We build robots to order for retailers and research groups that want to try unmanned checkout.
They need a bench-mounted robot with two arms and five-finger hands that picks groceries off a counter, shows them to a scanner and bags them.

1. Volume and cost: about 50 a year, each sold to a single customer. Works cost is to stay under €30,000.
2. Load: each arm carries 5 kg at its flange, hand included. Shoulder to flange is at least 550 mm.
3. Shared work: both hands must reach one article 300 mm in front of the robot's centre line, anywhere from 150 to 400 mm above the bench.
4. Motion: every arm joint turns at 150°/s or more. The flange returns to a taught point within 0.2 mm.
5. Grip: each fingertip presses with 10 N. A grip must hold when power fails.
6. Supply: 24 V DC, 400 W on average. No mains in the robot.
7. Stop: category 1 to EN 60204-1. Without power both arms keep their loads up and the flange sags by 25 mm at most.
8. Bench: four M12 bolts at 580 × 340 mm. The base stays within 720 × 450 mm, and the robot weighs under 40 kg so that two people can lift it.
9. Eyes: each wrist carries the customer's stereo camera, 42 × 42 × 23 mm, with two M3 threads 20 mm apart in its back and a USB lead 6 mm thick. It must see the fingers.
10. Extras: customers hang lamps and signs on the stand with M8 fixings, at any height up to 750 mm.
11. Service: a hand comes off on site in five minutes, with hand keys.
12. Surroundings: indoors, 10 to 35 °C, dust and crumbs. No grease may reach the goods.
13. Making: we are a machine shop with two fitters. Tooling for any one piece must stay under €5,000.

The designer's answer:

**What the load asks of each joint**

1. The worst case is a stretched, level arm with 5 kg (49 N) at the flange. I set the shoulder-to-elbow, elbow-to-wrist and wrist-to-flange distances at 256, 210 and 144 mm, so the reach is 610 mm. Arm masses are estimates.
   - Shoulder: 49 N × 0.61 m = 30 N m, plus 4.4 kg of arm at about 0.3 m = 13 N m. Total 43 N m.
   - Elbow: 49 × 0.354 + 2 kg at 0.18 m = 21 N m.
   - Wrist: 49 × 0.144 + 0.6 = 7.7 N m.

   I rate these joints at 60, 30 and 10 N m.

**Where two arms stand on one column**

2. Each base leans 31° outward on a wedge at the column's side. This puts the shoulders 454 mm apart and 546 mm above the bench.
   - Upright bases would leave the shoulders 206 mm apart. Shoulder shells that reach 65 mm from the base's axis would then strike the column, whose side is only 53 mm away.
   - Level bases would make the first joint carry up to 43 N m of gravity. Leaning, it carries 43 × sin 31° = 22 N m, which helps the 400 W limit.
3. Each arm has seven axes. Six would place the hand, but the elbow could not then move aside while both hands hold one article.
4. The column is a 100 mm square 6063 extrusion, 830 mm long, with two slots in each face. M8 slot nuts hold the wedges and any customer fitting at any height. A welded post would need a hole for each. Two 10 mm top brackets, a cap and a blue acrylic plate complete it.
5. The foot is a 640 × 400 × 12 mm plate, bolted down because both arms can reach well past its front edge.

**One joint, three sizes**

6. All 14 arm joints share one layout in diameters of 70, 60 and 50 mm. Fourteen bought servo joints would strain the cost aim. Planetary gears have backlash, which works against 0.2 mm.
7. Each joint has a strain wave gear with its flexspline held and its rigid ring as output, so the ratios are 101, 81 and 81. At 75 % efficiency the motors must give 60 / (101 × 0.75) = 0.79, 0.49 and 0.16 N m continuously. They turn at about 3,030 rpm for 180°/s at the large joints and 225°/s at the others. The gear set's crossed roller bearing carries the link's moment.
8. An 18-bit encoder on the output resolves 0.0014°, or 0.015 mm at 610 mm.
9. The brake is a sprung pin that drops between six teeth on the motor shaft. It holds 1.2 N m, so 1.2 × 101 = 121 N m at the shoulder. A friction brake needs a larger coil. The price is play of up to 60° at the motor, or 0.6° at a large joint.

**Shells that carry load and hide leads**

10. The links are hollow A356 castings with 3.4 mm walls. Milled halves would need a seam and far more machine time. Pressure dies break the €5,000 limit.
11. The most stressed neck, in the upper arm, is about 52 × 26 mm outside. Its section modulus is 2.2 cm³, so 43 N m gives about 19 MPa.
12. Most shell mouths fit their module with a nominal 0.01 mm of play on diameter, and six radial screws draw them tight. If friction fails, the 107 N m peak puts 107 / 0.035 / 6 = 510 N of shear on each M3. Silicone bands cover the heads. On the output of each bend joint six axial screws hold the shell instead, under a cap.
13. Power and bus leads pass through two bores in every output shaft. These are 4.5 or 3.6 mm wide, so the 6 mm USB lead runs outside in a sleeve, with a slack loop behind the column.

**A hand that holds without current**

14. Six linear actuators sit in each hand: one per finger and two for the thumb. Their lead screws are self-locking. Tendons from the forearm would have to cross the rolling wrist, and the hand could not simply lift off.
15. A crossed steel link curls each outer phalanx, which saves a drive per finger. With the finger straight, the outer phalanx turns 2.9 times as fast as the inner one, so the pad moves about 152 mm per radian. The tip force is 180 N × 5.5 mm / 152 mm = 6.5 N. It passes 10 N after about 20° at the knuckle.
16. The hand plugs into an adapter, held by two countersunk screws, a lever and a thumb screw, with one keyed connector inside. The camera bracket is screwed to the adapter, so it stays on when the hand comes off.

**Making 50 a year**

- Base and link shells: sand-cast over one core, with mouths milled and bored. Six kinds of link at 100 a year each justify patterns.
- Module housings, shafts and flanges: turned. Shafts and output flanges are 7075, the housings 6061.
- Wedges and finger bones: milled from their side view, so each profile is one flat contour.
- Plates, and the links in fingers and thumbs: laser-cut.
- Joint caps, palm shells, thumb covers and camera brackets: printed in resin, without tools.
- Bands, pads and boots: compression-moulded in simple tools.
- Bought: gears, motors, encoders, brake solenoids, bearings, actuators, cameras and the stop station.

**Assembly and service**

1. Build and close each module on the bench.
2. Bolt the column to its foot, slide in the slot nuts, then fit the wedges.
3. Build each arm from the base outward and thread the leads before each shell goes on. Fit bands and caps.
4. Build the fingers on their frames, screw them to the palm plate, wire the hand and close its shells.
5. Fit adapter, camera and hand, then dress the outside leads.

A joint is reached by taking off its two bands, or its band and cap, but everything beyond it must come off first.

**Check against the brief**

1. Cost: not costed; bought parts, castings and the two fitters' hours must be priced before release. Three module sizes, castings instead of milled shells, printed covers and coupled fingers serve it.
2. Load and reach: 610 mm against 550, met. 5 kg at the flange face is within the joints' ratings; the motors' lasting torque is to be tested. Centred 110 mm out in the palm, 5 kg asks 49 × 0.254 + 0.6 = 13 N m of the wrist: above the 10 N m rating, below the 25 N m peak. The wrist can bear about 3 kg in a level hand continuously; what the fingers can grip is to be tested.
3. Shared work: the farthest point is 546 mm from each shoulder, within reach. Wrist attitudes are to be tested.
4. Speed: 180°/s by gearing; under full load to be tested. Return within 0.2 mm: to be tested.
5. Grip: missed with straight fingers (6.5 N), met once they curl. The finger actuators must pull with 10 × 152 / 5.5 = 276 N, plus what friction in the pins takes, which makes them slower and perhaps larger; their room in the palm is to be checked. The thumb gives about 17 N. The screws hold without power.
6. Supply: 24 V DC from a bench supply feeds the robot, and 5 V from the host's USB its cameras, so no mains, met. The controllers hold each arm's motor rail, which also feeds its hand and brakes, to 7.5 A on average. With 0.3 A for the logic of each arm that makes 2 × 7.8 × 24 = 374 W and leaves 26 W for the stop station's relay and contactors. At 8 A it would leave under 2 W, and contactor coils usually take more. The limit slows heavy work, and the average is to be tested. Short peaks reach 27 A, which the supply must allow.
7. Stop: the station has the joints brake, then cuts power after 0.5 s; met by layout, but that 0.5 s is enough at full speed and load is to be tested. Loads held without power: missed when it fails in motion, as a pin can break on its keyed disc and drop the arm. Brake play in a stretched arm adds up to about 16 mm of sag, which meets the 25 mm if each pin drops into the first gap that passes and the slipping discs it needs add less than 9 mm; to be tested.
8. Bench: four M12 holes at 580 × 340 mm, met; base 640 × 400 mm, within 720 × 450, met. Mass 34.7 kg by estimate, to be weighed.
9. Camera: a 42.5 mm pocket and two M3 screws 20 mm apart hold it, met. It is aimed at the fingers, but the view isn't shown: its field must be laid over the model, then tested.
10. Extras: the slots run to 842 mm above the bench, met by two faces together: the front is free up to 590 mm, the rear from 100 mm up, above the stop station. The column's cap comes off to slide nuts in.
11. Hand change: to be tested.
12. Surroundings: O-rings and a shaft seal close the gear. Grease could still creep out at the roller bearing's 0.4 mm gap under the seam, so the gear sets are ordered with a seal in that gap, at the cost of some drag. Dust and grease are to be tested. The motors' heat in closed shells at 35 °C isn't shown and must be worked out.
13. Tooling: not costed; each pattern with its core box, and each mould, needs a quote. Sand patterns, simple moulds and printing serve it.

Weak spots, all still open:
- If power fails in motion, the brake pins strike turning discs. A broken pin drops a loaded arm, so the discs must be clamped by friction, not keyed, to slip below the pin's 1.2 N m yet well above the shoulder's 43 / 101 = 0.43 N m, as they must also catch the arm's drop through the play. That holds less than 121 N m; room for the clamp is to be checked, and stopping from full speed is to be tested. The model below has neither these discs nor the stronger finger actuators yet; both hold up its release.
- The arms have only software limits, no hard stops. Stops must be added, or a risk assessment must show that the limits suffice.
- The outside sleeve can snag. It needs guides on the links between its ties at base and wrist, which the model lacks.
- Two M3 screws join palm to wrist with a 4 mm lever. 5 kg in the palm loads each with 49 × 74 / 4 / 2 = 450 N; preload and threads are to be worked out for this and for knocks.
- In the outer third of its swing the thumb cannot bend fully, because its cover meets the palm. The cover must be cut back unless the buyer, still to be asked, can do without.

design.py (build123d, millimetres) builds the pieces and their assembly, and ends with product, the parts list, where each made piece names the folder of its shop programs. Part 1 of 3:

FILE: design.py
"""Dual-arm column robot: two seven-axis arms, each with a wrist camera and a five-finger linkage hand."""

import math
from bisect import bisect
from collections import defaultdict, namedtuple
from functools import cache
from itertools import accumulate

from build123d import *


# ---------------------------------------------------------------- stand
FOOT_W, FOOT_D, FOOT_T = 640, 400, 12
ANCHOR_INSET = 30
COLUMN_W, COLUMN_H = 100, 830
SLOT_PITCH, SLOT_W, SLOT_LIP, SLOT_ROOM, SLOT_DEPTH = 50, 10, 5, 20, 14  # series 50 profile, slot 10
COLUMN_WALL, COLUMN_CAP_T = 3, 3
BLUE_H, BLUE_T, BLUE_Z = 115, 1.5, 590
BRACKET_T, BRACKET_H, BRACKET_Z, BRACKET_SCREW_Z = 10, 70, 768, 50
BASE_X, BASE_Z, TILT = 103, 340, 31  # middle of each base face, and its lean
WEDGE_FLANGE, WEDGE_TOP, WEDGE_LOW, WEDGE_UNDER, WEDGE_NOSE = 6, 46, -52, -33, 43  # from the middle of the base face
WEDGE_SCREW_Z = (38, -43)
EDGE_BREAK = 0.4  # chamfer on the cut edges that a hand meets

# ---------------------------------------------------------------- arm
SHOULDER_H, UPPER_ARM, FOREARM, WRIST = 240.5, 256, 210, 144
SEAM = {1: 140, 2: 12, 3: 153, 4: 10, 5: 122, 6: 8, 7: 112}  # along each axis, from the base face or the joint's centre
RANGE = {1: 178, 2: 130, 3: 178, 4: 135, 5: 178, 6: 128, 7: 360}
POSE = {"left": (-5.5, 77, -61, 58.5, 8, 30.5, 19.5), "right": (20.5, 81, 17.5, 46.5, -95, -49.5, 96)}
PAYLOAD = 5  # kg at each flange
SEAM_GAP, BAND_W, BAND_T, BAND_AT = 0.3, 6.5, 0.5, 6.5  # each shell stops short of the seam; a band hides each ring of screws
RING_SINK, RING_PLAY = 5.6, 0.1  # the ring screws' heads fit under a band; their holes are close, as they also bear in shear
BAND_GRIP = 0.2  # a band is moulded this much under the floor of its groove
SHELL_WALL, SEAT_L, STOCK = 3.4, 13, 2
LEAD_IN, SLIP, BOND, PRESS = 0.4, 0.02, 0.03, 0.005  # chamfer; radial play of a pilot and of a bonded seat; radial grip on a bearing
SEAT_PLAY, SEAT_FIT = 0.005, "JS6"  # a shell is a close fit on its module, so that the ring screws draw it tight
CLEAR = {2: 2.4, 2.5: 2.9, 3: 3.4, 4: 4.5, 5: 5.5, 8: 9, 10: 11}  # ISO 273 medium
PITCH = {2: 0.4, 2.5: 0.45, 3: 0.5, 4: 0.7, 5: 0.8, 6: 1, 8: 1.25, 10: 1.5}
BASE_FLARE = ((53.5, 0), (53.1, 8), (51.3, 17), (47.7, 30), (44.8, 44), (42.8, 65), (42.1, 85))  # radius, height
FOOT_BOLT_R, FOOT_FLANGE, RECESS_D, DOWEL_Y = 48.5, 9, 10, 45
CONTROLLER_D, CONTROLLER_Z, CONTROLLER_BOLT_R, LEDGE_R, LEDGE_Z = 73, 9, 32.5, 28, 14  # the Ethernet transformer hangs under the board
PANEL_X, PANEL_W, PANEL_H, PANEL_T = 44, 48, 74, 3
PANEL_SCREWS = [(y, z) for y in (-19, 19) for z in (8, 68)]
POWER_Z, NETWORK_Z, ANTENNA_Z, WINDOW_Z = 24, 43, 61, 40
RATING_Z, RATING_H, RATING_ARC, RATING_T = 100, 36, 84, 0.5
BASE_TIES = {"left": (42.3, 0.6, 111), "right": (41.45, 0, 121)}  # radius, offset, height; the left one runs over the rating plate
WRIST_TIE_Z, WRIST_TIE_R, TIE_W = (79, 85), 30.1, 3.6
CAP_RISE, CAP_WALL, CAP_SKIRT, CAP_ANGLES = 5, 2, 2.5, (45, 225)
WEB_T, WEB_HOLE_R = 4, 13  # the wall of a bend joint that is screwed to the output
TOOL_H = WRIST - SEAM[7]
TOOL_BOLT_R, TOOL_PILOT_R, TOOL_PILOT_L = 24.5, 12.5, 2.5
GROMMET_R, GROMMET_T, COUPLING, COUPLING_Y = 4, 3, (16, 11, 5), -9  # the hand lead's grommets and its plug in the wrist
BUTTON_Z, BUTTON_ANGLES = 20, (120, 240)
WRIST_BOARD_D, WRIST_BOARD_Z, WRIST_BOARD_BOLT_R = 39, 24, 16.5

BEARING_W, BRAKE_T, SPACER_L, SHIELD_T, BOARD_T, COVER_H, REAR_WALL, FLANGE_T = 4, 1.5, 1.5, 0.8, 1.6, 5, 5, 2.5
KEY_W, KEY_DEPTH, ROTOR_KEY_L, CAM_KEY_L = 2, 1.2, 12, 6  # DIN 6885 form B
SOLENOID_D, SOLENOID_L, BRAKE_PIN_D, BRAKE_TEETH = 7, 5.6, 2.5, 6
LUG_ANGLE, BRAKE_ANGLE, COIL_ANGLE, LEAD_ANGLE, IN_ANGLE, OUT_ANGLE = 90, 150, 108, 30, 270, 150  # round the module's axis
FRONT_ANGLE, KEEP_ANGLE, REAR_ANGLE, BOLTS = 15, 45, 30, 6  # first screw of each ring
BAY_W, PLUG_W, COIL_INSET = 6.5, 17, 6.5
LEAD_HOLE_D, LEAD_MOUTH_D, LEAD_PITCH = 1.3, 2, 8  # each motor lead has its own hole with eased mouths, so many degrees apart
MOTOR_PADS = ((6.5, -8.1), (4.3, 0), (6.5, 8.1))  # in from the drive board's rim, and along it


class Module:
    """Sizes of one joint module. Its axis is Z, the output faces +Z and the shells' seam is at z = 0."""

    def __init__(self, d, shell_d, gear, ratio, rated, peak, speed, ring_l, stator_d, gap_d, stack, shaft_d, shell_m, front_m, rear_m, board_d, seal_d, grams):
        self.d, self.r, self.shell_r, self.seat_r = d, d / 2, shell_d / 2, d / 2 + SEAT_PLAY
        self.gear, self.ratio, self.rated, self.peak, self.speed, self.grams = gear, ratio, rated, peak, speed, grams
        self.shell_m, self.front_m, self.rear_m = shell_m, front_m, rear_m
        self.flex_r = round(gear * 1.27, 1)  # a strain wave gear's size is its pitch diameter in tenths of an inch
        self.hat_r, self.race_r = self.flex_r + 1, self.flex_r + 3.4
        self.front_bolt_r, self.rear_bolt_r = self.r - front_m - 0.2, self.r - rear_m - 0.2
        self.keep_bolt_r, self.cap_bolt_r = self.r - 3.2, self.r - 5.5
        self.seal_d, self.seal_r = seal_d, seal_d / 2 + 0.5
        self.stator_r, self.gap_r, self.stack, self.housing_r = stator_d / 2, gap_d / 2, stack, stator_d / 2 + 1.5
        self.shaft_d, self.shaft_r, self.cam_seat_r = shaft_d, shaft_d / 2, shaft_d / 2 - 0.5
        self.bearing, self.bearing_r, self.inner_bearing, self.tube_r, self.inner_bearing_r, self.way_d, self.pin_r = {
            17: ("6703", 11.5, "6700", 5, 7.5, 3.6, 15.3), 20: ("6704", 13.5, "6701", 6, 9, 4.5, 18.5)}[shaft_d]
        self.journal_r, self.bearing_seat_r = self.shaft_r + PRESS, self.bearing_r - PRESS
        self.way_r = self.way_d / 2 + 0.45  # the two cable bores lie this far from the axis
        self.board_d, self.board_r, self.lug_r, self.lead_r = board_d, board_d / 2, board_d / 2 - 2.7, board_d / 2 - 3
        self.room_r = self.lug_r - 2.4
        # heights along the axis, from the output face back to the cover
        self.face_z = ring_l + FLANGE_T
        self.ring_z = ring_l
        self.cam_z = ring_l - 1.5
        self.shaft_top = self.cam_z - BEARING_W
        self.hub_z = self.shaft_top - 8.5
        self.hat_z = -ring_l
        self.flange_z = self.hat_z - 2
        self.floor_z = self.flange_z - 1
        self.seal_z = self.floor_z + BEARING_W + 0.2
        self.stack_z = self.floor_z - 3
        self.brake_z = self.stack_z - stack - 3
        self.key_z = self.brake_z - BRAKE_T
        self.rear_z = self.key_z - SPACER_L
        self.wall_z = self.rear_z - REAR_WALL
        self.shaft_end = self.rear_z - 7
        self.magnet_z = self.shaft_end - 2
        self.board_z = self.magnet_z - 2
        self.cover_z = self.board_z - BOARD_T
        self.back_z = self.cover_z - COVER_H


LARGE = Module(d=70, shell_d=82, gear=20, ratio=100, rated=60, peak=107, speed=180, ring_l=12, stator_d=54, gap_d=34, stack=20, shaft_d=20,
               shell_m=3, front_m=3, rear_m=3, board_d=48, seal_d=55, grams=dict(ring=170, bearing=150, flex=40, cam=75, stator=230, rotor=90))
MEDIUM = Module(d=60, shell_d=70, gear=17, ratio=80, rated=30, peak=56, speed=225, ring_l=11, stator_d=45, gap_d=30, stack=16, shaft_d=20,
                shell_m=3, front_m=3, rear_m=2.5, board_d=48, seal_d=47, grams=dict(ring=110, bearing=100, flex=28, cam=50, stator=120, rotor=50))
SMALL = Module(d=50, shell_d=60, gear=14, ratio=80, rated=10, peak=25, speed=225, ring_l=10, stator_d=38, gap_d=24, stack=10, shaft_d=17,
               shell_m=2.5, front_m=2.5, rear_m=2, board_d=41, seal_d=39, grams=dict(ring=68, bearing=65, flex=19, cam=33, stator=62, rotor=20))
MODULE = {1: LARGE, 2: LARGE, 3: MEDIUM, 4: MEDIUM, 5: SMALL, 6: SMALL, 7: SMALL}

# A link shell joins a barrel on the bend axis (Y) to a tube on the roll axis (-Z) by an offset neck.
# face, crown: where the barrel begins and ends along Y; edge: radius of its rim; dome: how far the crown falls to the rim;
# neck rows: z, half width, inner y, outer y.
Link = namedtuple("Link", "bend roll length face crown edge dome neck")
LINK = {
    1: Link(LARGE, LARGE, SHOULDER_H - SEAM[1], -SEAM[2], 65, 11, 8, (
        (-88, 41, -41, 41), (-79, 39, -40, 42), (-70, 34, -31, 45), (-60, 30, -9, 50), (-50, 27, 4, 56), (-38, 26, 8, 59), (-20, 26, 10, 58), (5, 16, 18, 46))),
    2: Link(LARGE, MEDIUM, SEAM[3], SEAM[2], 42, 6, 0, (
        (-105, 35, -35, 35), (-88, 35, -35, 36), (-76, 32, -31, 38), (-65, 29, -18, 40), (-56, 27, 5, 41), (-47, 26, 16, 42), (-32, 28, 18, 41), (-5, 22, 22, 34))),
    3: Link(MEDIUM, MEDIUM, UPPER_ARM - SEAM[3], -SEAM[4], 63, 8, 4, (
        (-91, 35, -35, 35), (-84, 35, -33, 37), (-76, 32, -22, 41), (-66, 28, -6, 47), (-54, 25, 4, 55), (-40, 24, 7, 61), (-22, 24, 10, 61), (5, 14, 18, 46))),
    4: Link(MEDIUM, SMALL, SEAM[5], SEAM[4], 37, 5, 0, (
        (-92, 30, -30, 30), (-80, 30, -30, 31), (-68, 28, -28, 33), (-58, 24, -18, 35), (-50, 22, 2, 36), (-41, 22, 14, 37), (-28, 24, 16, 36), (-5, 18, 19, 30))),
    5: Link(SMALL, SMALL, FOREARM - SEAM[5], -SEAM[6], 54, 8, 4, (
        (-77, 30, -30, 30), (-70, 30, -29, 31), (-63, 27, -20, 34), (-54, 22, -5, 39), (-45, 18, 4, 45), (-34, 18, 8, 51), (-18, 18, 10, 51), (5, 12, 16, 39))),
    6: Link(SMALL, SMALL, SEAM[7], SEAM[6], 34, 5, 0, (
        (-80, 30, -30, 30), (-68, 30, -30, 31), (-58, 28, -28, 32), (-50, 25, -19, 33), (-43, 22, 0, 34), (-36, 21, 12, 34), (-24, 21, 14, 33), (-5, 15, 17, 27))),
}
NECK_BLEND, CROTCH = 10, 9  # width of the blend from neck to barrel; room between barrel and tube

# ---------------------------------------------------------------- hand: Z along the fingers, palm toward +X, thumb on the +Y side
ADAPTER_R, ADAPTER_H, ADAPTER_FLOOR, PLUG_R, PLUG_Z, PLUG_SCREW_Z = 30, 22, 5, 19, 10, 17.5
ADAPTER_WAY_R, ADAPTER_WEB, ADAPTER_PILOT = 8, 2.5, 2
COLLAR_R, COLLAR_H, TANG_R, TANG_T, TANG_TOP = 21, 3, 16, 8, 36
PLATE_X, PLATE_T = -10, 3  # the palm plate's inner face
TANG_SCREWS = ((-7, 32), (7, 32))  # y, z
BACK_SCREWS, PALM_SCREWS = ((0, 42), (-19, 128), (19, 128)), ((-13, 40), (-19, 116), (19, 116))
PALM_BOARD, PALM_BOARD_AT, PALM_BOARD_HOLES, PALM_SPACER = (36, 28), (-8, 59), ((-15, 11), (15, -11)), 3
PALM_ROWS = (  # z, back x, palm x, half width, fullness
    (23, -25, 23, 27, 2), (32, -24, 21, 30, 2.3), (46, -22, 18, 36, 2.9), (64, -20, 17, 41, 3.7), (84, -19, 17, 42, 4.2),
    (110, -19, 16, 42, 4.2), (128, -18, 15, 42, 4.2), (140, -18, 15, 41, 4.4), (147, -16, 13, 40, 4.4), (152, -13, 10, 39, 4.4))
PALM_WALL, PALM_SPLIT = 1.6, -3
KNUCKLES = {"index": (28.5, 144), "middle": (9.5, 147), "ring": (-9.5, 145), "little": (-28.5, 140)}  # y, z
PIN_D, PIN_TIGHT, PIN_FREE = 2.5, 2.48, 2.53
ACTUATOR_SHUT, STROKE, ACTUATOR_T, ACTUATOR_W, CASE_FROM, CASE_TO = 42, 10, 9, 17, 10.5, 38
ACTUATOR_N, ACTUATOR_PEAK_N, ROD_D, EYE_R, LUG_T = 180, 240, 4, 2.7, 3
FINGER_W, TONGUE_W, FORK_W, SLOT_T, DISTAL_W, EDGE_R = 15, 9, 9.2, 3.2, 13, 2
PROXIMAL_L, DISTAL_REST, PAD_Z, PAD_L, PAD_D, PEG_W, PEG_L = 32, 20, 36, 13, 12, 5, 7
CRANK_PIN, LINK_ROOT, LINK_TIP = (5.5, 5), (-5, 4), (4.5, 36)  # x, z from the knuckle with the finger open
TAIL_PIN = (CRANK_PIN[0], CRANK_PIN[1] - ACTUATOR_SHUT - STROKE)
FRAME_W, FRAME_STEP, FRAME_SCREWS = 12, -6.5, (-5, -43)
THUMB_AXIS, THUMB_Z, THUMB_OUT, THUMB_RISE = (17, 20), 70, 10, 32  # swing axis x, y; the bend pivot's height, offset and lean
THUMB_W, THUMB_FORK_W, THUMB_TONGUE_W, THUMB_LINK_T = 18, 13.8, 13.6, 2
THUMB_TAIL, THUMB_TIP_PIVOT, THUMB_LINK_TIP = (11.5, 5), (10.5, 55), (3.5, 60)  # x, z from the bend pivot, Z along the thumb
THUMB_ROD = (THUMB_TAIL[0], THUMB_TAIL[1] + ACTUATOR_SHUT)
THUMB_MID, THUMB_PAD_Z, THUMB_PAD_L, THUMB_PAD_D, THUMB_PEG_W, THUMB_PEG_L = 7, 65, 25, 19, 9, 15
THUMB_COVER_ROWS = ((6, -7, 22, 15.5, 2.8), (14, -7, 22, 15, 2.9), (26, -6, 21, 13, 3.4), (37, -5.5, 19.5, 11.5, 4))
POST_Z, POST_T, POST_R, POST_PITCH, SWING_PIN_D = 62, 12, 4.5, 11, 4
THUMB_COVER_SLANT = 16
SWING_CRANK, SWING_TAIL, SWING_Z = (-8.6, 2.9), (8.5, -27), 79
BOOT_X, BOOT_Z, BOOT_R, BOOT_L, WINDOW_R = 17.5, 66, 20.5, 14, 18.5
CAMERA_W, CAMERA_T, CAMERA_SCREWS = 42, 23, 20  # 42 mm stereo camera, two M3 in its back
CAMERA_AT, CAMERA_TILT = (47, 55, 46), (33, -8)  # middle of its face; lean toward the fingers
USB_PORTS = {"left": ((8, -12, -CAMERA_T), (0, 0, 1)), "right": ((-CAMERA_W / 2, 12, -16), (1, 0, 0))}  # where each lead enters, and its way
CAMERA_RING_R, CAMERA_RING_H, CAMERA_WALL, CAMERA_PROUD, RING_SPOT, RING_END_X = 33, 13, 3, 5, 0.3, -21


# ---------------------------------------------------------------- features that many pieces share
UP, DOWN, ON_BASE = (0, 0, 1), (0, 0, -1), (Align.CENTER, Align.CENTER, Align.MIN)
# A pattern of like holes. spots: (mouth, direction) of each; thread: its tapped length; sink: diameter of a 90 degree countersink.
Holes = namedtuple("Holes", "spots d depth blind thread pitch sink reamed", defaults=(False, 0, 0, 0, False))


def polar(r, angle, z=0.0):
    return Vector(r * math.cos(math.radians(angle)), r * math.sin(math.radians(angle)), z)


def circle_of(r, z, way, count, first=0):
    return [(polar(r, first + k * 360 / count, z), Vector(way)) for k in range(count)]


def radial(r, z, angles=range(0, 360, 360 // BOLTS)):
    return [(polar(r, angle, z), polar(-1, angle)) for angle in angles]


def point(place, p):
    return (place * Pos(Vector(p))).position


def way_of(place, way):
    return point(place, way) - place.position


def carried(place, holes):
    return holes._replace(spots=[(point(place, at), way_of(place, way)) for at, way in holes.spots])


def clearance(spots, m, depth, sunk=False):
    return Holes(spots, CLEAR[m], depth, sink=round(2.24 * m, 2) * sunk)


def tapped(spots, m, length, blind=True, pitch=0):
    pitch = pitch or PITCH[m]
    return Holes(spots, m, length + 2 * pitch * blind, blind, length, pitch)


def chamfered(points):
    """The corners of a profile; a third number chamfers that corner."""
    out = []
    for before, here, after in zip(points[-1:] + points[:-1], points, points[1:] + points[:1]):
        size = here[2] if len(here) > 2 else 0
        out += [tuple(round(here[i] + (near[i] - here[i]) * size / math.dist(near[:2], here[:2]), 4) for i in (0, 1)) for near in (before, after)[:1 + bool(size)]]
    return out


def half_section(points, plane=Plane.XZ):
    with BuildSketch(plane) as sketch:
        with BuildLine():
            Polyline(*chamfered(list(points)), close=True)
        make_face()
    return sketch.sketch


def turned(points):
    with BuildPart() as part:
        revolve(half_section(points), Axis.Z)
    return part.part


def ring_profile(r0, r1, z0, z1, edge=0):
    return [(r0, z0, edge), (r1, z0, edge), (r1, z1, edge), (r0, z1, edge)]


@cache
def hole_shape(d, depth, blind, thread, pitch, sink):
    core = (d - pitch) / 2
    mouth = [(0, -0.5), (sink / 2, -0.5), (sink / 2, 0), (d / 2, (sink - d) / 2)] if sink else [(0, -0.5), (d / 2, -0.5)]
    if not blind:
        return turned(mouth + [(d / 2, depth + 0.3), (0, depth + 0.3)])
    return turned(mouth + [(d / 2, thread), (core, thread)] * bool(thread) + [(core, depth), (0, depth + 0.6 * core)])


def drill(*patterns):
    """Cuts the hole patterns into the part that is being built."""
    for holes in patterns:
        tool = hole_shape(*holes[1:7])
        with Locations(*[Plane(Vector(at), z_dir=Vector(way)) for at, way in holes.spots]):
            add(tool, mode=Mode.SUBTRACT)


def outline(circles, plane=Plane.XY):
    """The face within a band that runs anticlockwise round the circles (x, y, r); a negative radius is a hollow corner."""
    lines = []
    for (x0, y0, r0), (x1, y1, r1) in zip(circles, [*circles[1:], circles[0]]):
        normal = math.degrees(math.atan2(y1 - y0, x1 - x0) - math.acos((r0 - r1) / math.hypot(x1 - x0, y1 - y0)))
        lines.append((Vector(x0, y0) + polar(r0, normal), Vector(x1, y1) + polar(r1, normal)))
    with BuildSketch(plane) as sketch:
        with BuildLine():
            for (start, end), (onward, _) in zip(lines, [*lines[1:], lines[0]]):
                Line(start, end)
                if (onward - end).length > 1e-6:
                    TangentArc(end, onward, tangent=end - start)
        make_face()
    return sketch.sketch


def rounded_box(width, height, radius, plane=Plane.XY):
    with BuildSketch(plane) as sketch:
        RectangleRounded(width, height, radius)
    return sketch.sketch


# ---------------------------------------------------------------- sculpted skins
def through_rows(rows, z):
    """The sizes at z on smooth curves through the rows, which never overshoot."""
    k = bisect([row[0] for row in rows], z) - 1
    if k < 0 or k >= len(rows) - 1:
        return rows[max(k, 0)][1:]

    def slope(i, c):
        if i in (0, len(rows) - 1):
            return 0
        p, q = ((rows[j + 1][c] - rows[j][c]) / (rows[j + 1][0] - rows[j][0]) for j in (i - 1, i))
        return 2 * p * q / (p + q) if p * q > 0 else 0

    h = rows[k + 1][0] - rows[k][0]
    t = (z - rows[k][0]) / h
    return [(1 - t) ** 2 * ((1 + 2 * t) * rows[k][c] + t * h * slope(k, c)) + t * t * ((3 - 2 * t) * rows[k + 1][c] + (t - 1) * h * slope(k + 1, c))
            for c in range(1, len(rows[0]))]


@cache
def neck_at(rows, z):
    """Half width, middle and half depth of the neck at z, and how fast each changes."""
    below, above = ((a, (y0 + y1) / 2, (y1 - y0) / 2) for a, y0, y1 in (through_rows(rows, z - 1.5), through_rows(rows, z + 1.5)))
    return [(p + q) / 2 for p, q in zip(below, above)] + [(q - p) / 3 for p, q in zip(below, above)]


def above_skin(link, x, y, z):
    """How far a point lies outside the link's skin: a domed barrel blended into the neck."""
    radius, r = link.bend.shell_r, math.hypot(x, z)
    side, top = r - radius + link.edge, y - link.crown + link.dome * (r / radius) ** 2 + link.edge
    barrel = math.hypot(max(side, 0), max(top, 0)) + min(max(side, top), 0) - link.edge
    a, middle, b, da, dm, db = neck_at(link.neck, round(z, 1))
    u, v = x / a, (y - middle) / b
    size = max(math.hypot(u, v), 1e-6)
    neck = max((size - 1) * size / max(math.hypot(u / a, v / b, u * u * da / a + v * (dm + v * db) / b), 1e-9), z - link.neck[-1][0])
    return min(barrel, neck) - max(1 - abs(barrel - neck) / NECK_BLEND, 0) ** 3 * NECK_BLEND / 6


def under_wall(link, x, y, z, wall):
    """Whether a point lies wall deep under the skin; the tube's steep shoulder is also tried from close by."""
    if above_skin(link, x, y, z) > -wall:
        return False
    out = 1 + 0.55 * wall / max(math.hypot(x, y), 1)
    return not wall or z > -link.bend.shell_r or above_skin(link, x * out, y * out, z + 0.85 * wall) < -0.2


def link_section(link, y, z, angle, wall):
    """Half of the outline, wall deep under the skin, in the plane that leaves (y, z) at this angle from +Z toward +Y."""
    dy, dz = math.sin(math.radians(angle)), math.cos(math.radians(angle))

    def reach(start, across, along):
        low, high = 0, 70 / math.hypot(across, along)
        high = min(high, -start / along) if along < -1e-6 else high
        for _ in range(14):
            t = (low + high) / 2
            s = start + along * t
            low, high = (t, high) if under_wall(link, across * t, y + dy * s, z + dz * s, wall) else (low, t)
        return low

    deepest = min(range(0, 110, 3), key=lambda s: above_skin(link, 0.1, y + dy * s, z + dz * s))
    near, far = deepest - reach(deepest, 0, -1), deepest + reach(deepest, 0, 1)
    middle, depth = (near + far) / 2, (far - near) / 2
    width, half = reach(middle, 1, 0), []
    for k in range(33):
        across, along = width * math.sin(k * math.pi / 32), -depth * math.cos(k * math.pi / 32)
        t = reach(middle, across, along)
        half.append((across * t, y + dy * (middle + along * t), z + dz * (middle + along * t)))
    return half


def lofted(sections, count=100):
    """A solid that is symmetric about x = 0, lofted by cubics through half sections and closed flat at both ends."""
    rails = [[Vector(p) for p in rail] for rail in zip(*sections)]
    run = [0, *accumulate(sum((rail[k + 1] - rail[k]).length for rail in rails) for k in range(len(sections) - 1))]
    even = []
    for i in range(count + 1):
        k = min(bisect(run, run[-1] * i / count), len(run) - 1)
        t = (run[-1] * i / count - run[k - 1]) / (run[k] - run[k - 1])
        even.append([rail[k - 1] * (1 - t) + rail[k] * t for rail in rails])
    faired = [even[0], *([(p + q * 2 + r) / 4 for p, q, r in zip(*even[k:k + 3])] for k in range(count - 1)), even[-1]]
    half = Face.make_surface_from_array_of_points(faired, tol=0.12, min_deg=3, max_deg=3)
    sides = [half, half.mirror(Plane.YZ)]
    rims = [[edge for edge in side.edges() if abs((edge @ 0.5).X) > 1] for side in sides]
    return Solid(Shell(sides + [Face(Wire(pair)) for pair in zip(*rims)]))


@cache
def link_body(number, wall=0.0):
    """One loft from the barrel's mouth, fanned round the crotch, to the tube's mouth; with wall, the room inside."""
    link = LINK[number]
    past = STOCK + bool(wall)
    fan_y, fan_z, end = link.face + (6 if number % 2 else -STOCK), -link.bend.shell_r - CROTCH, -link.length - past
    stations = [(y, fan_z, 0) for y in (link.face - past, link.face + 2)] if number % 2 else []
    stations += [(fan_y, fan_z, angle) for angle in (*range(0, 24, 3), *range(24, 66), *range(66, 90, 3))]
    steps = round((fan_z - end) / 2.5)
    stations += [(-50, fan_z + (end - fan_z) * (k + 0.3) / (steps + 0.3), 90) for k in range(steps + 1)]
    return lofted([link_section(link, *station, wall) for station in stations])


@cache
def pebble(rows, wall=0.0):
    """A smooth body along Z through rows (z, x0, x1, half width, fullness); with wall, the room inside, open at both ends."""
    sections = []
    for i in range(15):
        z = rows[0][0] + (rows[-1][0] - rows[0][0]) * i / 14
        x0, x1, width, n = through_rows(rows, z)
        z += 0.3 * bool(wall) * ((i == 14) - (i == 0))
        rays = [polar(1, k * 180 / 16 - 90) for k in range(17)]
        unit = [ray / (abs(ray.X) ** n + abs(ray.Y) ** n) ** (1 / n) for ray in rays]
        depth = (x1 - x0) / 2 - wall
        sections.append(Wire([Edge.make_spline([Vector((x0 + x1) / 2 + side * depth * p.X, side * (width - wall) * p.Y, z) for p in unit],
                                               [Vector(way * side * depth * unit[1].X, 0, 0) for way in (1, -1)], parameters=list(range(17)), scale=False)
                              for side in (1, -1)]))
    return Solid.make_loft(sections)


# ---------------------------------------------------------------- stand
CORES = [(x * SLOT_PITCH / 2, y * SLOT_PITCH / 2) for x in (-1, 1) for y in (-1, 1)]
SLOTS = (-SLOT_PITCH / 2, SLOT_PITCH / 2)
WEDGE_BACK = COLUMN_W / 2 - BASE_X
STOP_BOX, STOP_BOX_Y, STOP_EAR_Y = (80, 90, 60), 125, 52


def foot_outline():
    with BuildSketch() as sketch:
        RectangleRounded(FOOT_W, FOOT_D, 20)
        with GridLocations(FOOT_W - 2 * ANCHOR_INSET, FOOT_D - 2 * ANCHOR_INSET, 2, 2):
            Circle(13.5 / 2, mode=Mode.SUBTRACT)  # for M12 bench bolts
    return sketch.sketch


def foot_holes():
    return [clearance([((x, y, 0), UP) for x, y in CORES], 10, FOOT_T, sunk=True),
            tapped([((0, STOP_BOX_Y + side * STOP_EAR_Y, FOOT_T), DOWN) for side in (-1, 1)], 4, 8)]


def make_foot_plate():
    with BuildPart() as part:
        extrude(foot_outline(), FOOT_T)
        chamfer([edge for face in part.faces().filter_by(Axis.Z) for edge in face.edges()], EDGE_BREAK)
        drill(*foot_holes())
    return part.part


def column_section():
    face = COLUMN_W / 2
    slot = [(face + 1, SLOT_W / 2 + 2), (face - 1, SLOT_W / 2), (face - SLOT_LIP, SLOT_W / 2), (face - SLOT_LIP, SLOT_ROOM / 2),
            (face - 9, SLOT_ROOM / 2), (face - SLOT_DEPTH, SLOT_W / 2)]
    void = [(face - COLUMN_WALL, 12), (40, 12), (34, 17.5), (22, 17.5)]
    with BuildSketch() as sketch:
        RectangleRounded(COLUMN_W, COLUMN_W, 3)
        with PolarLocations(0, 4):
            for y in SLOTS:
                Polygon(*[(u, y + v) for u, v in slot], *[(u, y - v) for u, v in slot[::-1]], align=None, mode=Mode.SUBTRACT)
            Polygon((0, 0), (face - COLUMN_WALL, 0), *void, *[(v, u) for u, v in void[::-1]], (0, face - COLUMN_WALL), align=None, mode=Mode.SUBTRACT)
        with GridLocations(85, 85, 2, 2):
            RectangleRounded(9, 9, 1, mode=Mode.SUBTRACT)
        with Locations(*CORES):
            Circle(8.5 / 2, mode=Mode.SUBTRACT)
    return sketch.sketch


def column_holes():
    return [tapped([((x, y, z), way) for x, y in CORES for z, way in ((0, UP), (COLUMN_H, DOWN))], 10, 21)]


def make_column():
    with BuildPart() as part:
        extrude(column_section(), COLUMN_H)
        drill(*column_holes())
    return part.part


def column_cap_outline():
    with BuildSketch() as sketch:
        RectangleRounded(COLUMN_W, COLUMN_W, 3)
        with Locations(*CORES):
            Circle(CLEAR[10] / 2, mode=Mode.SUBTRACT)
    return sketch.sketch


def make_column_cap():
    with BuildPart() as part:
        extrude(column_cap_outline(), COLUMN_CAP_T)
    return part.part


def top_bracket_outline():
    with BuildSketch() as sketch:
        RectangleRounded(COLUMN_W - 4, BRACKET_H, 4, align=(Align.CENTER, Align.MIN))
        with Locations(*[(y, BRACKET_SCREW_Z) for y in SLOTS]):
            Circle(CLEAR[8] / 2, mode=Mode.SUBTRACT)
    return sketch.sketch


def make_top_bracket():
    with BuildPart() as part:
        extrude(top_bracket_outline(), BRACKET_T)
    return part.part


def blue_plate_outline():
    return rounded_box(COLUMN_W, BLUE_H, 1)


def make_blue_plate():
    with BuildPart() as part:
        extrude(blue_plate_outline(), BLUE_T)
    return part.part


def wedge_side():
    slope, front, edge = math.tan(math.radians(TILT)), WEDGE_BACK + WEDGE_FLANGE, EDGE_BREAK
    return half_section([(WEDGE_BACK, WEDGE_LOW, edge), (front, WEDGE_LOW, edge), (front, WEDGE_UNDER), (WEDGE_NOSE, WEDGE_UNDER, edge),
                         (WEDGE_NOSE, -WEDGE_NOSE * slope, edge), (front, -front * slope), (front, WEDGE_TOP, edge), (WEDGE_BACK, WEDGE_TOP, edge)])


def wedge_holes():
    seat = Rot(0, TILT, 0)
    return [clearance([((WEDGE_BACK, y, z), (1, 0, 0)) for y in SLOTS for z in WEDGE_SCREW_Z], 8, WEDGE_FLANGE),
            carried(seat, tapped(circle_of(FOOT_BOLT_R, 0, DOWN, 4, 45), 5, 12.5)),
            carried(seat, Holes([((0, DOWEL_Y, 0), DOWN)], 3.98, 8, blind=True, reamed=True))]


def make_wedge():
    with BuildPart() as part:
        extrude(wedge_side(), COLUMN_W / 2, both=True)
        chamfer([edge for face in part.faces().filter_by(Axis.Y) for edge in face.edges()], EDGE_BREAK)
        drill(*wedge_holes())
    return part.part


# ---------------------------------------------------------------- arm shells
# A mouth is where a shell takes a module: z = 0 at the seam, +Z into the shell.
def seat_collar(m):
    """The thick rim that is cast inside a mouth."""
    return turned([(m.r - STOCK, -8), (m.shell_r + 2, -8), (m.shell_r + 2, SEAT_L + 6), (m.r - STOCK + 6, SEAT_L + 6), (m.r - STOCK, SEAT_L)])


def seat_cut(m, depth=SEAT_L + 2.5, face_r=0):
    """What is machined off a mouth: its face, and the bore with its lead-in."""
    face_r = face_r or m.shell_r + 2
    return turned([(0, -4), (face_r, -4), (face_r, SEAM_GAP), (m.seat_r, SEAM_GAP, LEAD_IN), (m.seat_r, depth), (0, depth)])


def band_groove(m):
    return turned(ring_profile(m.shell_r - BAND_T, m.shell_r + 2, BAND_AT - BAND_W / 2, BAND_AT + BAND_W / 2))


def mouth_holes(m):
    return Holes(radial(m.shell_r - BAND_T, BAND_AT), m.shell_m + RING_PLAY, m.shell_r - BAND_T - m.r, sink=RING_SINK)


def band_profile(m):
    return ring_profile(m.shell_r - BAND_T - BAND_GRIP, m.shell_r + 0.4, 0.05 - BAND_W / 2, BAND_W / 2 - 0.05)


def make_band(m):
    with BuildPart() as part:
        revolve(half_section(band_profile(m)), Axis.Z)
    return part.part


BASE_MOUTH = Pos(0, 0, SEAM[1]) * Rot(180, 0, 0)
DRAFT = math.tan(math.radians(1.2))


@cache
def base_body():
    """The base as cast, outside: a flared tube with the connector boss and four screw recesses."""
    top = (LARGE.shell_r, SEAM[1] + STOCK)
    boss = [rounded_box(30 - 2 * DRAFT * z, PANEL_W + 2 * DRAFT * (PANEL_H - z), 1.5, Plane((PANEL_X + 3 - 15, 0, z))) for z in (-STOCK, PANEL_H)]
    flat = half_section([(PANEL_X + 2.5, -5), (60, -5), (60, PANEL_H + 5), (PANEL_X + 2.5 - DRAFT * (PANEL_H + 10), PANEL_H + 5)])
    recess = [rounded_box(24, RECESS_D + grow, (RECESS_D + grow) / 2 - 0.1, Plane((FOOT_BOLT_R - RECESS_D / 2 + 12 - grow / 2 + 0.4, 0, z)))
              for z, grow in ((FOOT_FLANGE, 0), (95, 2 * DRAFT * (95 - FOOT_FLANGE)))]
    with BuildPart() as groove:
        loft(recess)
    with BuildPart() as part:
        with BuildSketch(Plane.XZ):
            with BuildLine():
                Spline(*BASE_FLARE, tangents=((-DRAFT, 1), (-DRAFT, 1)))
                Polyline(BASE_FLARE[-1], top, (0, top[1]), (0, -STOCK), (BASE_FLARE[0][0] + DRAFT * STOCK, -STOCK), BASE_FLARE[0])
            make_face()
        revolve(axis=Axis.Z)
        loft(boss)
        extrude(flat, 40, both=True, mode=Mode.SUBTRACT)
        with PolarLocations(0, 4, 45):
            add(groove.part, mode=Mode.SUBTRACT)
    return part.part


@cache
def base_core():
    bore, rim = LARGE.shell_r - SHELL_WALL + 0.4, LARGE.r - STOCK
    return turned([(0, -4), (CONTROLLER_D / 2 - 1, -4), (CONTROLLER_D / 2 - 1, CONTROLLER_Z - STOCK), (LEDGE_R, CONTROLLER_Z - STOCK), (LEDGE_R, LEDGE_Z),
                   (bore + 1, LEDGE_Z, 2), (bore + 0.7, 85), (bore, SEAM[1] - SEAT_L - 5), (rim, SEAM[1] - SEAT_L), (rim, SEAM[1] + STOCK), (0, SEAM[1] + STOCK)])


def panel_window():
    return rounded_box(26, 54, 6, Plane((PANEL_X, 0, WINDOW_Z), (0, 1, 0), (1, 0, 0)))


def base_holes():
    return [carried(BASE_MOUTH, mouth_holes(LARGE)),
            clearance(circle_of(FOOT_BOLT_R, 0, UP, 4, 45), 5, FOOT_FLANGE),
            Holes([((0, DOWEL_Y, 0), UP)], 4.1, 6, blind=True),
            tapped(circle_of(CONTROLLER_BOLT_R, CONTROLLER_Z, UP, 3, 60), 3, LEDGE_Z - CONTROLLER_Z, blind=False),
            tapped([((PANEL_X, y, z), (-1, 0, 0)) for y, z in PANEL_SCREWS], 3, 6)]


def make_base_housing():
    with BuildPart() as part:
        add(base_body())
        add(base_core(), mode=Mode.SUBTRACT)
        split(bisect_by=Plane.XY)
        split(bisect_by=Plane.YZ.offset(PANEL_X), keep=Keep.BOTTOM)
        Cylinder(CONTROLLER_D / 2 + 0.5, CONTROLLER_Z, align=ON_BASE, mode=Mode.SUBTRACT)
        extrude(panel_window(), -9, mode=Mode.SUBTRACT)
        add([BASE_MOUTH * seat_cut(LARGE), BASE_MOUTH * band_groove(LARGE)], mode=Mode.SUBTRACT)
        ends = part.faces().filter_by(Axis.Z).sort_by(Axis.Z)
        chamfer(ends[0].outer_wire().edges() + ends[-1].outer_wire().edges(), EDGE_BREAK)
        drill(*base_holes())
    return part.part


def panel_outline():
    with BuildSketch() as sketch:
        with Locations((0, PANEL_H / 2 + 1)):
            RectangleRounded(PANEL_W - 2, PANEL_H - 4, 3)
        with Locations(*PANEL_SCREWS):
            Circle(CLEAR[3] / 2, mode=Mode.SUBTRACT)
    return sketch.sketch


def panel_holes():
    return [tapped([((0, z, PANEL_T), DOWN) for z in (POWER_Z, NETWORK_Z)], 12, PANEL_T, blind=False, pitch=1),
            tapped([((0, ANTENNA_Z, PANEL_T), DOWN)], 6, PANEL_T, blind=False, pitch=0.75)]


def make_connector_panel():
    with BuildPart() as part:
        extrude(panel_outline(), PANEL_T)
        drill(*panel_holes())
    return part.part


RATING_R = 42.2


def make_rating_plate():
    with BuildPart() as part:
        revolve(half_section(ring_profile(RATING_R, RATING_R + RATING_T, -RATING_H / 2, RATING_H / 2)), Axis.Z, RATING_ARC)
    return part.part


def link_mouths(number):
    """Where the barrel's and the tube's mouth lie in a link shell."""
    link = LINK[number]
    return Pos(0, link.face, 0) * Rot(-90, 0, 0), Pos(0, 0, -link.length)


def web_back(link):
    return link.bend.face_z + WEB_T


@cache
def link_core(number):
    """The hollow of a link shell as cast. Odd links house a module in the barrel; even ones are screwed to its output through a web."""
    link, (barrel, tube) = LINK[number], link_mouths(number)
    m, top = link.bend, link.crown - link.face + 4
    with BuildPart() as part:
        add(link_body(number, SHELL_WALL))
        add(tube * seat_collar(link.roll), mode=Mode.SUBTRACT)
        if number % 2:
            add(barrel * seat_collar(m), mode=Mode.SUBTRACT)
        else:
            add(barrel * turned(ring_profile(0, m.r + 3.8, -8, web_back(link) + 0.5)), mode=Mode.SUBTRACT)
            add(barrel * turned([(0, -4), (m.r - STOCK, -4), (m.r - STOCK, m.face_z - 1), (WEB_HOLE_R, m.face_z - 1), (WEB_HOLE_R, web_back(link) + 2),
                                 (m.r - STOCK, web_back(link) + 2), (m.r - STOCK, top), (0, top)]))
    return part.part


def link_holes(number):
    link, (barrel, tube) = LINK[number], link_mouths(number)
    m = link.bend
    if number % 2:
        return [carried(tube, mouth_holes(link.roll)), carried(barrel, mouth_holes(m))]
    return [carried(tube, mouth_holes(link.roll)),
            carried(barrel, clearance(circle_of(m.front_bolt_r, web_back(link), DOWN, BOLTS, FRONT_ANGLE), m.front_m, WEB_T)),
            carried(barrel, tapped([(polar(m.cap_bolt_r, angle, web_back(link)), DOWN) for angle in CAP_ANGLES], 2, WEB_T, blind=False))]


def make_link(number):
    link, (barrel, tube) = LINK[number], link_mouths(number)
    m = link.bend
    with BuildPart() as part:
        add(link_body(number))
        add(link_core(number), mode=Mode.SUBTRACT)
        add([tube * seat_cut(link.roll), tube * band_groove(link.roll)], mode=Mode.SUBTRACT)
        if number % 2:
            add([barrel * seat_cut(m), barrel * band_groove(m)], mode=Mode.SUBTRACT)
        else:
            add([barrel * seat_cut(m, m.face_z, m.shell_r + 3), barrel * turned(ring_profile(0, m.r + 0.2, web_back(link), 40))], mode=Mode.SUBTRACT)
        drill(*link_holes(number))
    return part.part


CAP_FOOT = 2.5  # under each screw head


def make_cap(number):
    """The black dome over a bend joint's screws; z = 0 on the web."""
    link = LINK[number]
    r, rim = link.bend.r, link.crown - link.face - web_back(link)
    posts = [polar(link.bend.cap_bolt_r, angle) for angle in CAP_ANGLES]
    with BuildPart() as room:
        with BuildSketch(Plane.XZ):
            with BuildLine():
                TangentArc((0, rim + CAP_RISE - CAP_WALL), (r - CAP_WALL, rim - 1.2), tangent=(1, 0))
                Polyline((r - CAP_WALL, rim - 1.2), (r - CAP_WALL, rim - CAP_SKIRT), (r + 1, rim - CAP_SKIRT), (r + 1, -1), (0, -1), (0, rim + CAP_RISE - CAP_WALL))
            make_face()
        revolve(axis=Axis.Z)
        with Locations(*posts):
            Cylinder(3.3, 60, mode=Mode.SUBTRACT)
    with BuildPart() as part:
        with BuildSketch(Plane.XZ):
            with BuildLine():
                TangentArc((0, rim + CAP_RISE), (r, rim), tangent=(1, 0))
                Polyline((r, rim), (r, 0), (0, 0), (0, rim + CAP_RISE))
            make_face()
        revolve(axis=Axis.Z)
        add(room.part, mode=Mode.SUBTRACT)
        with Locations(*posts):
            Cylinder(CLEAR[2] / 2, 60, mode=Mode.SUBTRACT)
            with Locations((0, 0, CAP_FOOT)):
                Cylinder(2.15, 30, align=ON_BASE, mode=Mode.SUBTRACT)
    return part.part


def tool_flange_profile():
    m, floor = SMALL, TOOL_H - TOOL_PILOT_L
    return [(m.seat_r, SEAM_GAP, LEAD_IN), (m.shell_r, SEAM_GAP, 0.3), (m.shell_r, TOOL_H, 1), (TOOL_PILOT_R, TOOL_H, LEAD_IN), (TOOL_PILOT_R, floor),
            (GROMMET_R, floor), (GROMMET_R, floor - GROMMET_T), (14, floor - GROMMET_T), (14, WRIST_BOARD_Z),
            (WRIST_BOARD_D / 2 + 1, WRIST_BOARD_Z), (WRIST_BOARD_D / 2 + 1, m.face_z + 1), (m.seat_r, m.face_z + 1)]


def tool_flange_holes():
    return [mouth_holes(SMALL), tapped(circle_of(TOOL_BOLT_R, TOOL_H, DOWN, 6, 30), 4, 8.5),
            tapped(radial(SMALL.shell_r, BUTTON_Z, BUTTON_ANGLES), 8, 10, blind=False, pitch=0.75),
            tapped(circle_of(WRIST_BOARD_BOLT_R, WRIST_BOARD_Z, UP, 2), 2, 4.2),
            Holes([((TOOL_BOLT_R, 0, TOOL_H), DOWN)], 3.98, 8, blind=True, reamed=True)]


def make_tool_flange():
    with BuildPart() as part:
        revolve(half_section(tool_flange_profile()), Axis.Z)
        add(band_groove(SMALL), mode=Mode.SUBTRACT)
        drill(*tool_flange_holes())
    return part.part


# ---------------------------------------------------------------- joint module
REAR_SCREW_ANGLES = (0, 120, 240)


def motor_housing_profile(m):
    back, front, bore, seal_r = m.flange_z - FLANGE_T, m.hat_z - 0.8, m.stator_r + BOND, m.shaft_r + 1.8
    return [(bore, m.wall_z, 0.3), (m.housing_r, m.wall_z, 0.2), (m.housing_r, back), (m.r - 0.2, back, 0.2), (m.r - 0.2, m.flange_z, 0.2),
            (m.hat_r - SLIP, m.flange_z), (m.hat_r - SLIP, front, 0.3), (m.bearing_r + 2, front), (m.bearing_r + 2, m.seal_z + 4, LEAD_IN),
            (m.shaft_r + 0.5, m.seal_z + 4), (m.shaft_r + 0.5, m.seal_z + 3), (seal_r, m.seal_z + 3),
            (seal_r, m.floor_z + BEARING_W, 0.3), (m.bearing_seat_r, m.floor_z + BEARING_W), (m.bearing_seat_r, m.floor_z, 0.3),
            (m.stator_r - 1.5, m.floor_z, 1), (m.stator_r - 1.5, m.stack_z), (bore, m.stack_z)]


def motor_housing_holes(m):
    return [clearance(circle_of(m.rear_bolt_r, m.flange_z, DOWN, BOLTS, REAR_ANGLE), m.rear_m, FLANGE_T),
            clearance(radial(m.housing_r, m.rear_z - REAR_WALL / 2, REAR_SCREW_ANGLES), 2, 1.6)]


def make_motor_housing(m):
    with BuildPart() as part:
        revolve(half_section(motor_housing_profile(m)), Axis.Z)
        drill(*motor_housing_holes(m))
    return part.part


def bays(m):
    """Three bays that give the drive board's parts room between the screw lugs."""
    r = m.board_r - 1.5 - BAY_W / 2
    gap = math.degrees((2.6 + BAY_W / 2) / r)
    with BuildSketch() as sketch:
        for k in range(3):
            with BuildLine(mode=Mode.PRIVATE):
                arc = CenterArc((0, 0), r, LUG_ANGLE + 120 * k + gap, 120 - 2 * gap)
            SlotArc(arc, BAY_W)
    return sketch.sketch


def rear_housing_profile(m):
    spigot = m.stator_r + BOND - SLIP
    step = [(m.board_r, m.wall_z - 1.5), (m.housing_r, m.wall_z - 1.5, 0.2)] * (m.housing_r > m.board_r)
    return [(m.room_r, m.board_z), (m.board_r, m.board_z, 0.2), *step, (m.housing_r, m.wall_z, 0.2), (spigot, m.wall_z), (spigot, m.rear_z, 0.3),
            (m.bearing_seat_r, m.rear_z, 0.3), (m.bearing_seat_r, m.rear_z - BEARING_W), (m.shaft_r + 2, m.rear_z - BEARING_W), (m.shaft_r + 2, m.wall_z), (m.room_r, m.wall_z)]


def lead_places(m, z=0.0):
    """Where the three motor leads pass the rear wall; the holes keep them 0.8 or more outside the brake disc."""
    return [polar(m.lead_r, LEAD_ANGLE + k * LEAD_PITCH, z) for k in (-1, 0, 1)]


def rear_housing_holes(m):
    return [tapped(radial(m.stator_r, m.rear_z - REAR_WALL / 2, REAR_SCREW_ANGLES), 2, 4.2),
            tapped(circle_of(m.lug_r, m.board_z, UP, 3, LUG_ANGLE), 2, 4.2),
            tapped([(polar(m.pin_r, BRAKE_ANGLE, m.rear_z), DOWN)], 4, REAR_WALL, blind=False),
            Holes([(at, DOWN) for at in lead_places(m, m.rear_z)], LEAD_HOLE_D, REAR_WALL, sink=LEAD_MOUTH_D),
            Holes([(at, UP) for at in lead_places(m, m.wall_z)], LEAD_MOUTH_D, 0.5, blind=True)]


def make_rear_housing(m):
    with BuildPart() as part:
        revolve(half_section(rear_housing_profile(m)), Axis.Z)
        extrude(Pos(0, 0, m.board_z) * bays(m), m.wall_z - m.board_z, dir=UP, mode=Mode.SUBTRACT)
        drill(*rear_housing_holes(m))
    return part.part


def rear_cover_profile(m):
    return [(8, -COVER_H, 0.3), (m.board_r, -COVER_H, LEAD_IN), (m.board_r, 0, 0.2), (m.room_r, 0), (m.room_r, 1.2 - COVER_H), (8, 1.2 - COVER_H)]


def rear_cover_holes(m):
    return [clearance(circle_of(m.lug_r, 0, DOWN, 3, LUG_ANGLE), 2, COVER_H)]


def plug_notches(m):
    with BuildSketch() as sketch:
        for angle in (IN_ANGLE, OUT_ANGLE):
            with PolarLocations(m.board_r, 1, angle):
                RectangleRounded(13, PLUG_W, BAY_W / 2)
    return sketch.sketch


def make_rear_cover(m):
    with BuildPart() as part:
        revolve(half_section(rear_cover_profile(m)), Axis.Z)
        extrude(bays(m), COVER_H - 1.2, dir=DOWN, mode=Mode.SUBTRACT)
        extrude(plug_notches(m), COVER_H - 1.2, dir=DOWN, mode=Mode.SUBTRACT)
        drill(*rear_cover_holes(m))
    return part.part


def motor_shaft_profile(m):
    bore, collar, seat = m.tube_r + 0.5, m.shaft_r + 0.9, m.shaft_end + BEARING_W
    return [(m.inner_bearing_r - PRESS, m.shaft_end, 0.2), (m.journal_r, m.shaft_end, 0.3), (m.journal_r, m.stack_z), (collar, m.stack_z), (collar, m.floor_z),
            (m.journal_r, m.floor_z), (m.journal_r, m.hub_z, 0.3), (m.cam_seat_r, m.hub_z), (m.cam_seat_r, m.shaft_top, 0.3), (bore, m.shaft_top, 0.8),
            (bore, seat, 0.8), (m.inner_bearing_r - PRESS, seat)]


def keyways(m):
    """Radius of the seat, lower end and length of the rotor's and the wave generator's key."""
    return [(m.shaft_r, m.key_z, ROTOR_KEY_L), (m.cam_seat_r, m.hub_z + 1.2, CAM_KEY_L)]


def make_motor_shaft(m):
    with BuildPart() as part:
        revolve(half_section(motor_shaft_profile(m)), Axis.Z)
        for r, z, length in keyways(m):
            with BuildSketch(Plane.YZ.offset(r - KEY_DEPTH)):
                with Locations((0, z + length / 2)):
                    SlotCenterToCenter(length, KEY_W, rotation=90)
            extrude(amount=KEY_DEPTH, mode=Mode.SUBTRACT)
    return part.part


def output_journals(m):
    """Radius and ends of the two bearing seats, and of the relief that lets the front bearing slide up to its own."""
    seat, rear = m.tube_r + PRESS, m.shaft_end + BEARING_W
    return [(seat, m.magnet_z, rear), (m.tube_r - 0.05, rear, m.shaft_top), (seat, m.shaft_top, m.cam_z)]


def output_flange_profile(m):
    return [(0, m.magnet_z), (m.tube_r + PRESS, m.magnet_z, 0.3), (m.tube_r + PRESS, m.cam_z), (m.tube_r + 0.9, m.cam_z), (m.tube_r + 0.9, m.ring_z - 1),
            (m.flex_r, m.ring_z - 1, 0.3), (m.flex_r, m.ring_z), (m.r - 0.2, m.ring_z, 0.2), (m.r - 0.2, m.face_z, 0.3), (0, m.face_z)]


def output_flange_holes(m):
    return [clearance(circle_of(m.front_bolt_r, m.face_z, DOWN, BOLTS, FRONT_ANGLE), m.front_m, FLANGE_T),
            clearance(circle_of(m.keep_bolt_r, m.face_z, DOWN, 3, KEEP_ANGLE), 2, FLANGE_T, sunk=True),
            Holes(circle_of(m.way_r, m.face_z, DOWN, 2) + circle_of(m.way_r, m.magnet_z, UP, 2), m.way_d, (m.face_z - m.magnet_z) / 2, sink=m.way_d + 0.6)]


def make_output_flange(m):
    with BuildPart() as part:
        revolve(half_section(output_flange_profile(m)), Axis.Z)
        r, *ends = output_journals(m)[1]
        revolve(half_section(ring_profile(r, r + 1, *ends)), Axis.Z, mode=Mode.SUBTRACT)
        *screws, ways = output_flange_holes(m)
        drill(*screws, ways._replace(depth=1))
        with PolarLocations(m.way_r, 2):
            Hole(m.way_d / 2)  # one bore for power, one for the bus
        with Locations((0, 0, m.magnet_z)):
            Cone(1.15, 0, 2, align=ON_BASE, mode=Mode.SUBTRACT)  # centre hole
    return part.part


def spacer_profile(m):
    return ring_profile(m.shaft_r + 0.05, m.shaft_r + 0.95, 0, SPACER_L)


def make_spacer_ring(m):
    with BuildPart() as part:
        revolve(half_section(spacer_profile(m)), Axis.Z)
    return part.part


SEAL_L, SEAL_GROOVE = 3, 1.3


def seal_profile(m):
    return ring_profile(m.shaft_r + 0.02, m.shaft_r + 1.7, 0, SEAL_L)

def make_seal_ring(m):
    with BuildPart() as part:
        revolve(half_section(seal_profile(m)), Axis.Z)
        revolve(half_section(ring_profile(m.shaft_r + 1, m.shaft_r + 2, (SEAL_L - SEAL_GROOVE) / 2, (SEAL_L + SEAL_GROOVE) / 2)), Axis.Z, mode=Mode.SUBTRACT)
    return part.part


def shield_outline(m):
    with BuildSketch() as sketch:
        Circle(m.board_r - 2)
        Circle(m.bearing_r + 0.3, mode=Mode.SUBTRACT)
        with PolarLocations(m.pin_r + 3, 1, BRAKE_ANGLE):
            SlotCenterToCenter(6, 3.6, mode=Mode.SUBTRACT)
        with PolarLocations(m.lead_r + 1, 1, LEAD_ANGLE):
            RectangleRounded(6, 9, 1, mode=Mode.SUBTRACT)
    return sketch.sketch


def make_shield_plate(m):
    with BuildPart() as part:
        extrude(shield_outline(m), SHIELD_T)
    return part.part


def keyed_bore(r):
    with BuildSketch() as sketch:
        Circle(r)
        Rectangle(r + KEY_W - KEY_DEPTH + 0.15, KEY_W + 0.04, align=(Align.MIN, Align.CENTER))
    return sketch.sketch


def brake_outline(m):
    with BuildSketch() as sketch:
        Circle(m.pin_r - 1.8)
        with PolarLocations(m.pin_r - 1.5, BRAKE_TEETH):
            RectangleRounded(4.4, 3.5, 0.8)
        add(keyed_bore(m.shaft_r + 0.05), mode=Mode.SUBTRACT)
    return sketch.sketch


def make_brake_disc(m):
    with BuildPart() as part:
        extrude(brake_outline(m), BRAKE_T)
    return part.part


# ---------------------------------------------------------------- circuit boards, bare
BOARD_WAY_D, WRIST_PLUG_Y = 10, 12
CONTROLLER_PLUGS = {"power in": (12, -13), "power out": (-17, -13), "stop": (21, -3), "bus": (-21, -5), "network": (18, 11), "antenna": (-8, 10)}
PALM_INLET, PALM_PLUGS = (2, -9), [(x, y) for y in (10.5, 4) for x in (-1, 6.2, 13.4)]


def board_blank(d, way_d, screws, m):
    with BuildPart() as part:
        Cylinder(d / 2, BOARD_T, align=ON_BASE)
        if way_d:
            Hole(way_d / 2)
        with Locations(*screws):
            Hole(m / 2 + 0.1)
    return part.part


def make_drive_board(m):
    """Its top side faces the encoder magnets."""
    return board_blank(m.board_d, BOARD_WAY_D, [at for at, _ in circle_of(m.lug_r, 0, UP, 3, LUG_ANGLE)], 2)


def make_controller_board():
    return board_blank(CONTROLLER_D, 0, [at for at, _ in circle_of(CONTROLLER_BOLT_R, 0, UP, 3, 60)], 3)


def make_wrist_board():
    return board_blank(WRIST_BOARD_D, BOARD_WAY_D - 4, [at for at, _ in circle_of(WRIST_BOARD_BOLT_R, 0, UP, 2)], 2)


def make_palm_board():
    with BuildPart() as part:
        Box(*PALM_BOARD, BOARD_T, align=ON_BASE)
        with Locations(*PALM_BOARD_HOLES):
            Hole(1.1)
    return part.part


# ---------------------------------------------------------------- wrist and palm
PLUG_SCREW_ANGLES, KNOB_ANGLE, RING_SCREW_ANGLES = (60, 120, 240, 300), 180, (120, 240)


def adapter_profile():
    return [(ADAPTER_WAY_R, -ADAPTER_PILOT), (TOOL_PILOT_R - SLIP, -ADAPTER_PILOT, LEAD_IN), (TOOL_PILOT_R - SLIP, 0), (ADAPTER_R, 0, LEAD_IN), (ADAPTER_R, ADAPTER_H, 0.8),
            (PLUG_R, ADAPTER_H, LEAD_IN), (PLUG_R, ADAPTER_WEB), (ADAPTER_WAY_R, ADAPTER_WEB, 1)]


def adapter_holes():
    return [clearance(circle_of(TOOL_BOLT_R, 0, UP, 6, 30), 4, ADAPTER_FLOOR),
            clearance(radial(ADAPTER_R, PLUG_SCREW_Z, PLUG_SCREW_ANGLES), 3, ADAPTER_R - PLUG_R, sunk=True),
            clearance(radial(ADAPTER_R, PLUG_SCREW_Z, [KNOB_ANGLE]), 3, ADAPTER_R - PLUG_R),
            tapped(radial(ADAPTER_R, CAMERA_RING_H / 2, RING_SCREW_ANGLES), 3, 6),
            Holes([((TOOL_BOLT_R, 0, 0), UP)], 4.1, 6, blind=True)]


COUNTERBORE_D = 7.6


def make_hand_adapter():
    with BuildPart() as part:
        revolve(half_section(adapter_profile()), Axis.Z)
        with Locations((0, 0, ADAPTER_FLOOR)), PolarLocations(TOOL_BOLT_R, 6, 30):
            Cylinder(COUNTERBORE_D / 2, ADAPTER_H, align=ON_BASE, mode=Mode.SUBTRACT)
        drill(*adapter_holes())
    return part.part


WRIST_WAY_X = 4


def wrist_plug_profile():
    top = ADAPTER_H + COLLAR_H
    return [(0, ADAPTER_H), (PLUG_R - 6, ADAPTER_H), (PLUG_R - 6, PLUG_Z, LEAD_IN), (PLUG_R - SLIP, PLUG_Z, 0.8), (PLUG_R - SLIP, ADAPTER_H),
            (COLLAR_R, ADAPTER_H, 0.2), (COLLAR_R, top, 0.3), (TANG_R, top), (TANG_R, TANG_TOP, LEAD_IN), (0, TANG_TOP)]


def wrist_plug_holes():
    return [tapped(radial(PLUG_R, PLUG_SCREW_Z, (*PLUG_SCREW_ANGLES, KNOB_ANGLE)), 3, 6.2, blind=False),
            tapped([((PLATE_X, y, z), (1, 0, 0)) for y, z in TANG_SCREWS], 3, TANG_T, blind=False),
            Holes([((WRIST_WAY_X, 0, ADAPTER_H), UP)], 2 * GROMMET_R, COLLAR_H)]


def make_wrist_plug():
    with BuildPart() as part:
        revolve(half_section(wrist_plug_profile()), Axis.Z)
        with Locations((PLATE_X - 20, 0, ADAPTER_H + COLLAR_H), (PLATE_X + TANG_T + 20, 0, ADAPTER_H + COLLAR_H)):
            Box(40, 40, 20, align=ON_BASE, mode=Mode.SUBTRACT)
        drill(*wrist_plug_holes())
    return part.part


def palm_plate_outline():
    """In the flat, x is the hand's y and y the hand's z; the other hand takes the plate turned over."""
    root = ADAPTER_H + COLLAR_H + 2.3
    with BuildSketch() as sketch:
        add(outline([(12, root, 2), (22, 47, 4), (28, 76, 5), (31, 141, 2), (12, 144, 2), (-10, 143, 2), (-31, 138, 2), (-28, 74, 5), (-22, 47, 4), (-12, root, 2)]))
        with Locations((0, 121)):
            RectangleRounded(26, 24, 4, mode=Mode.SUBTRACT)
    return sketch.sketch


POST_SCREWS = [(THUMB_AXIS[1] + side * POST_PITCH / 2, POST_Z) for side in (-1, 1)]
TAIL_SCREWS = [(SWING_TAIL[1] + offset, SWING_Z) for offset in (-1, 5)]
BOARD_SCREWS = [(PALM_BOARD_AT[0] + y, PALM_BOARD_AT[1] + z) for y, z in PALM_BOARD_HOLES]
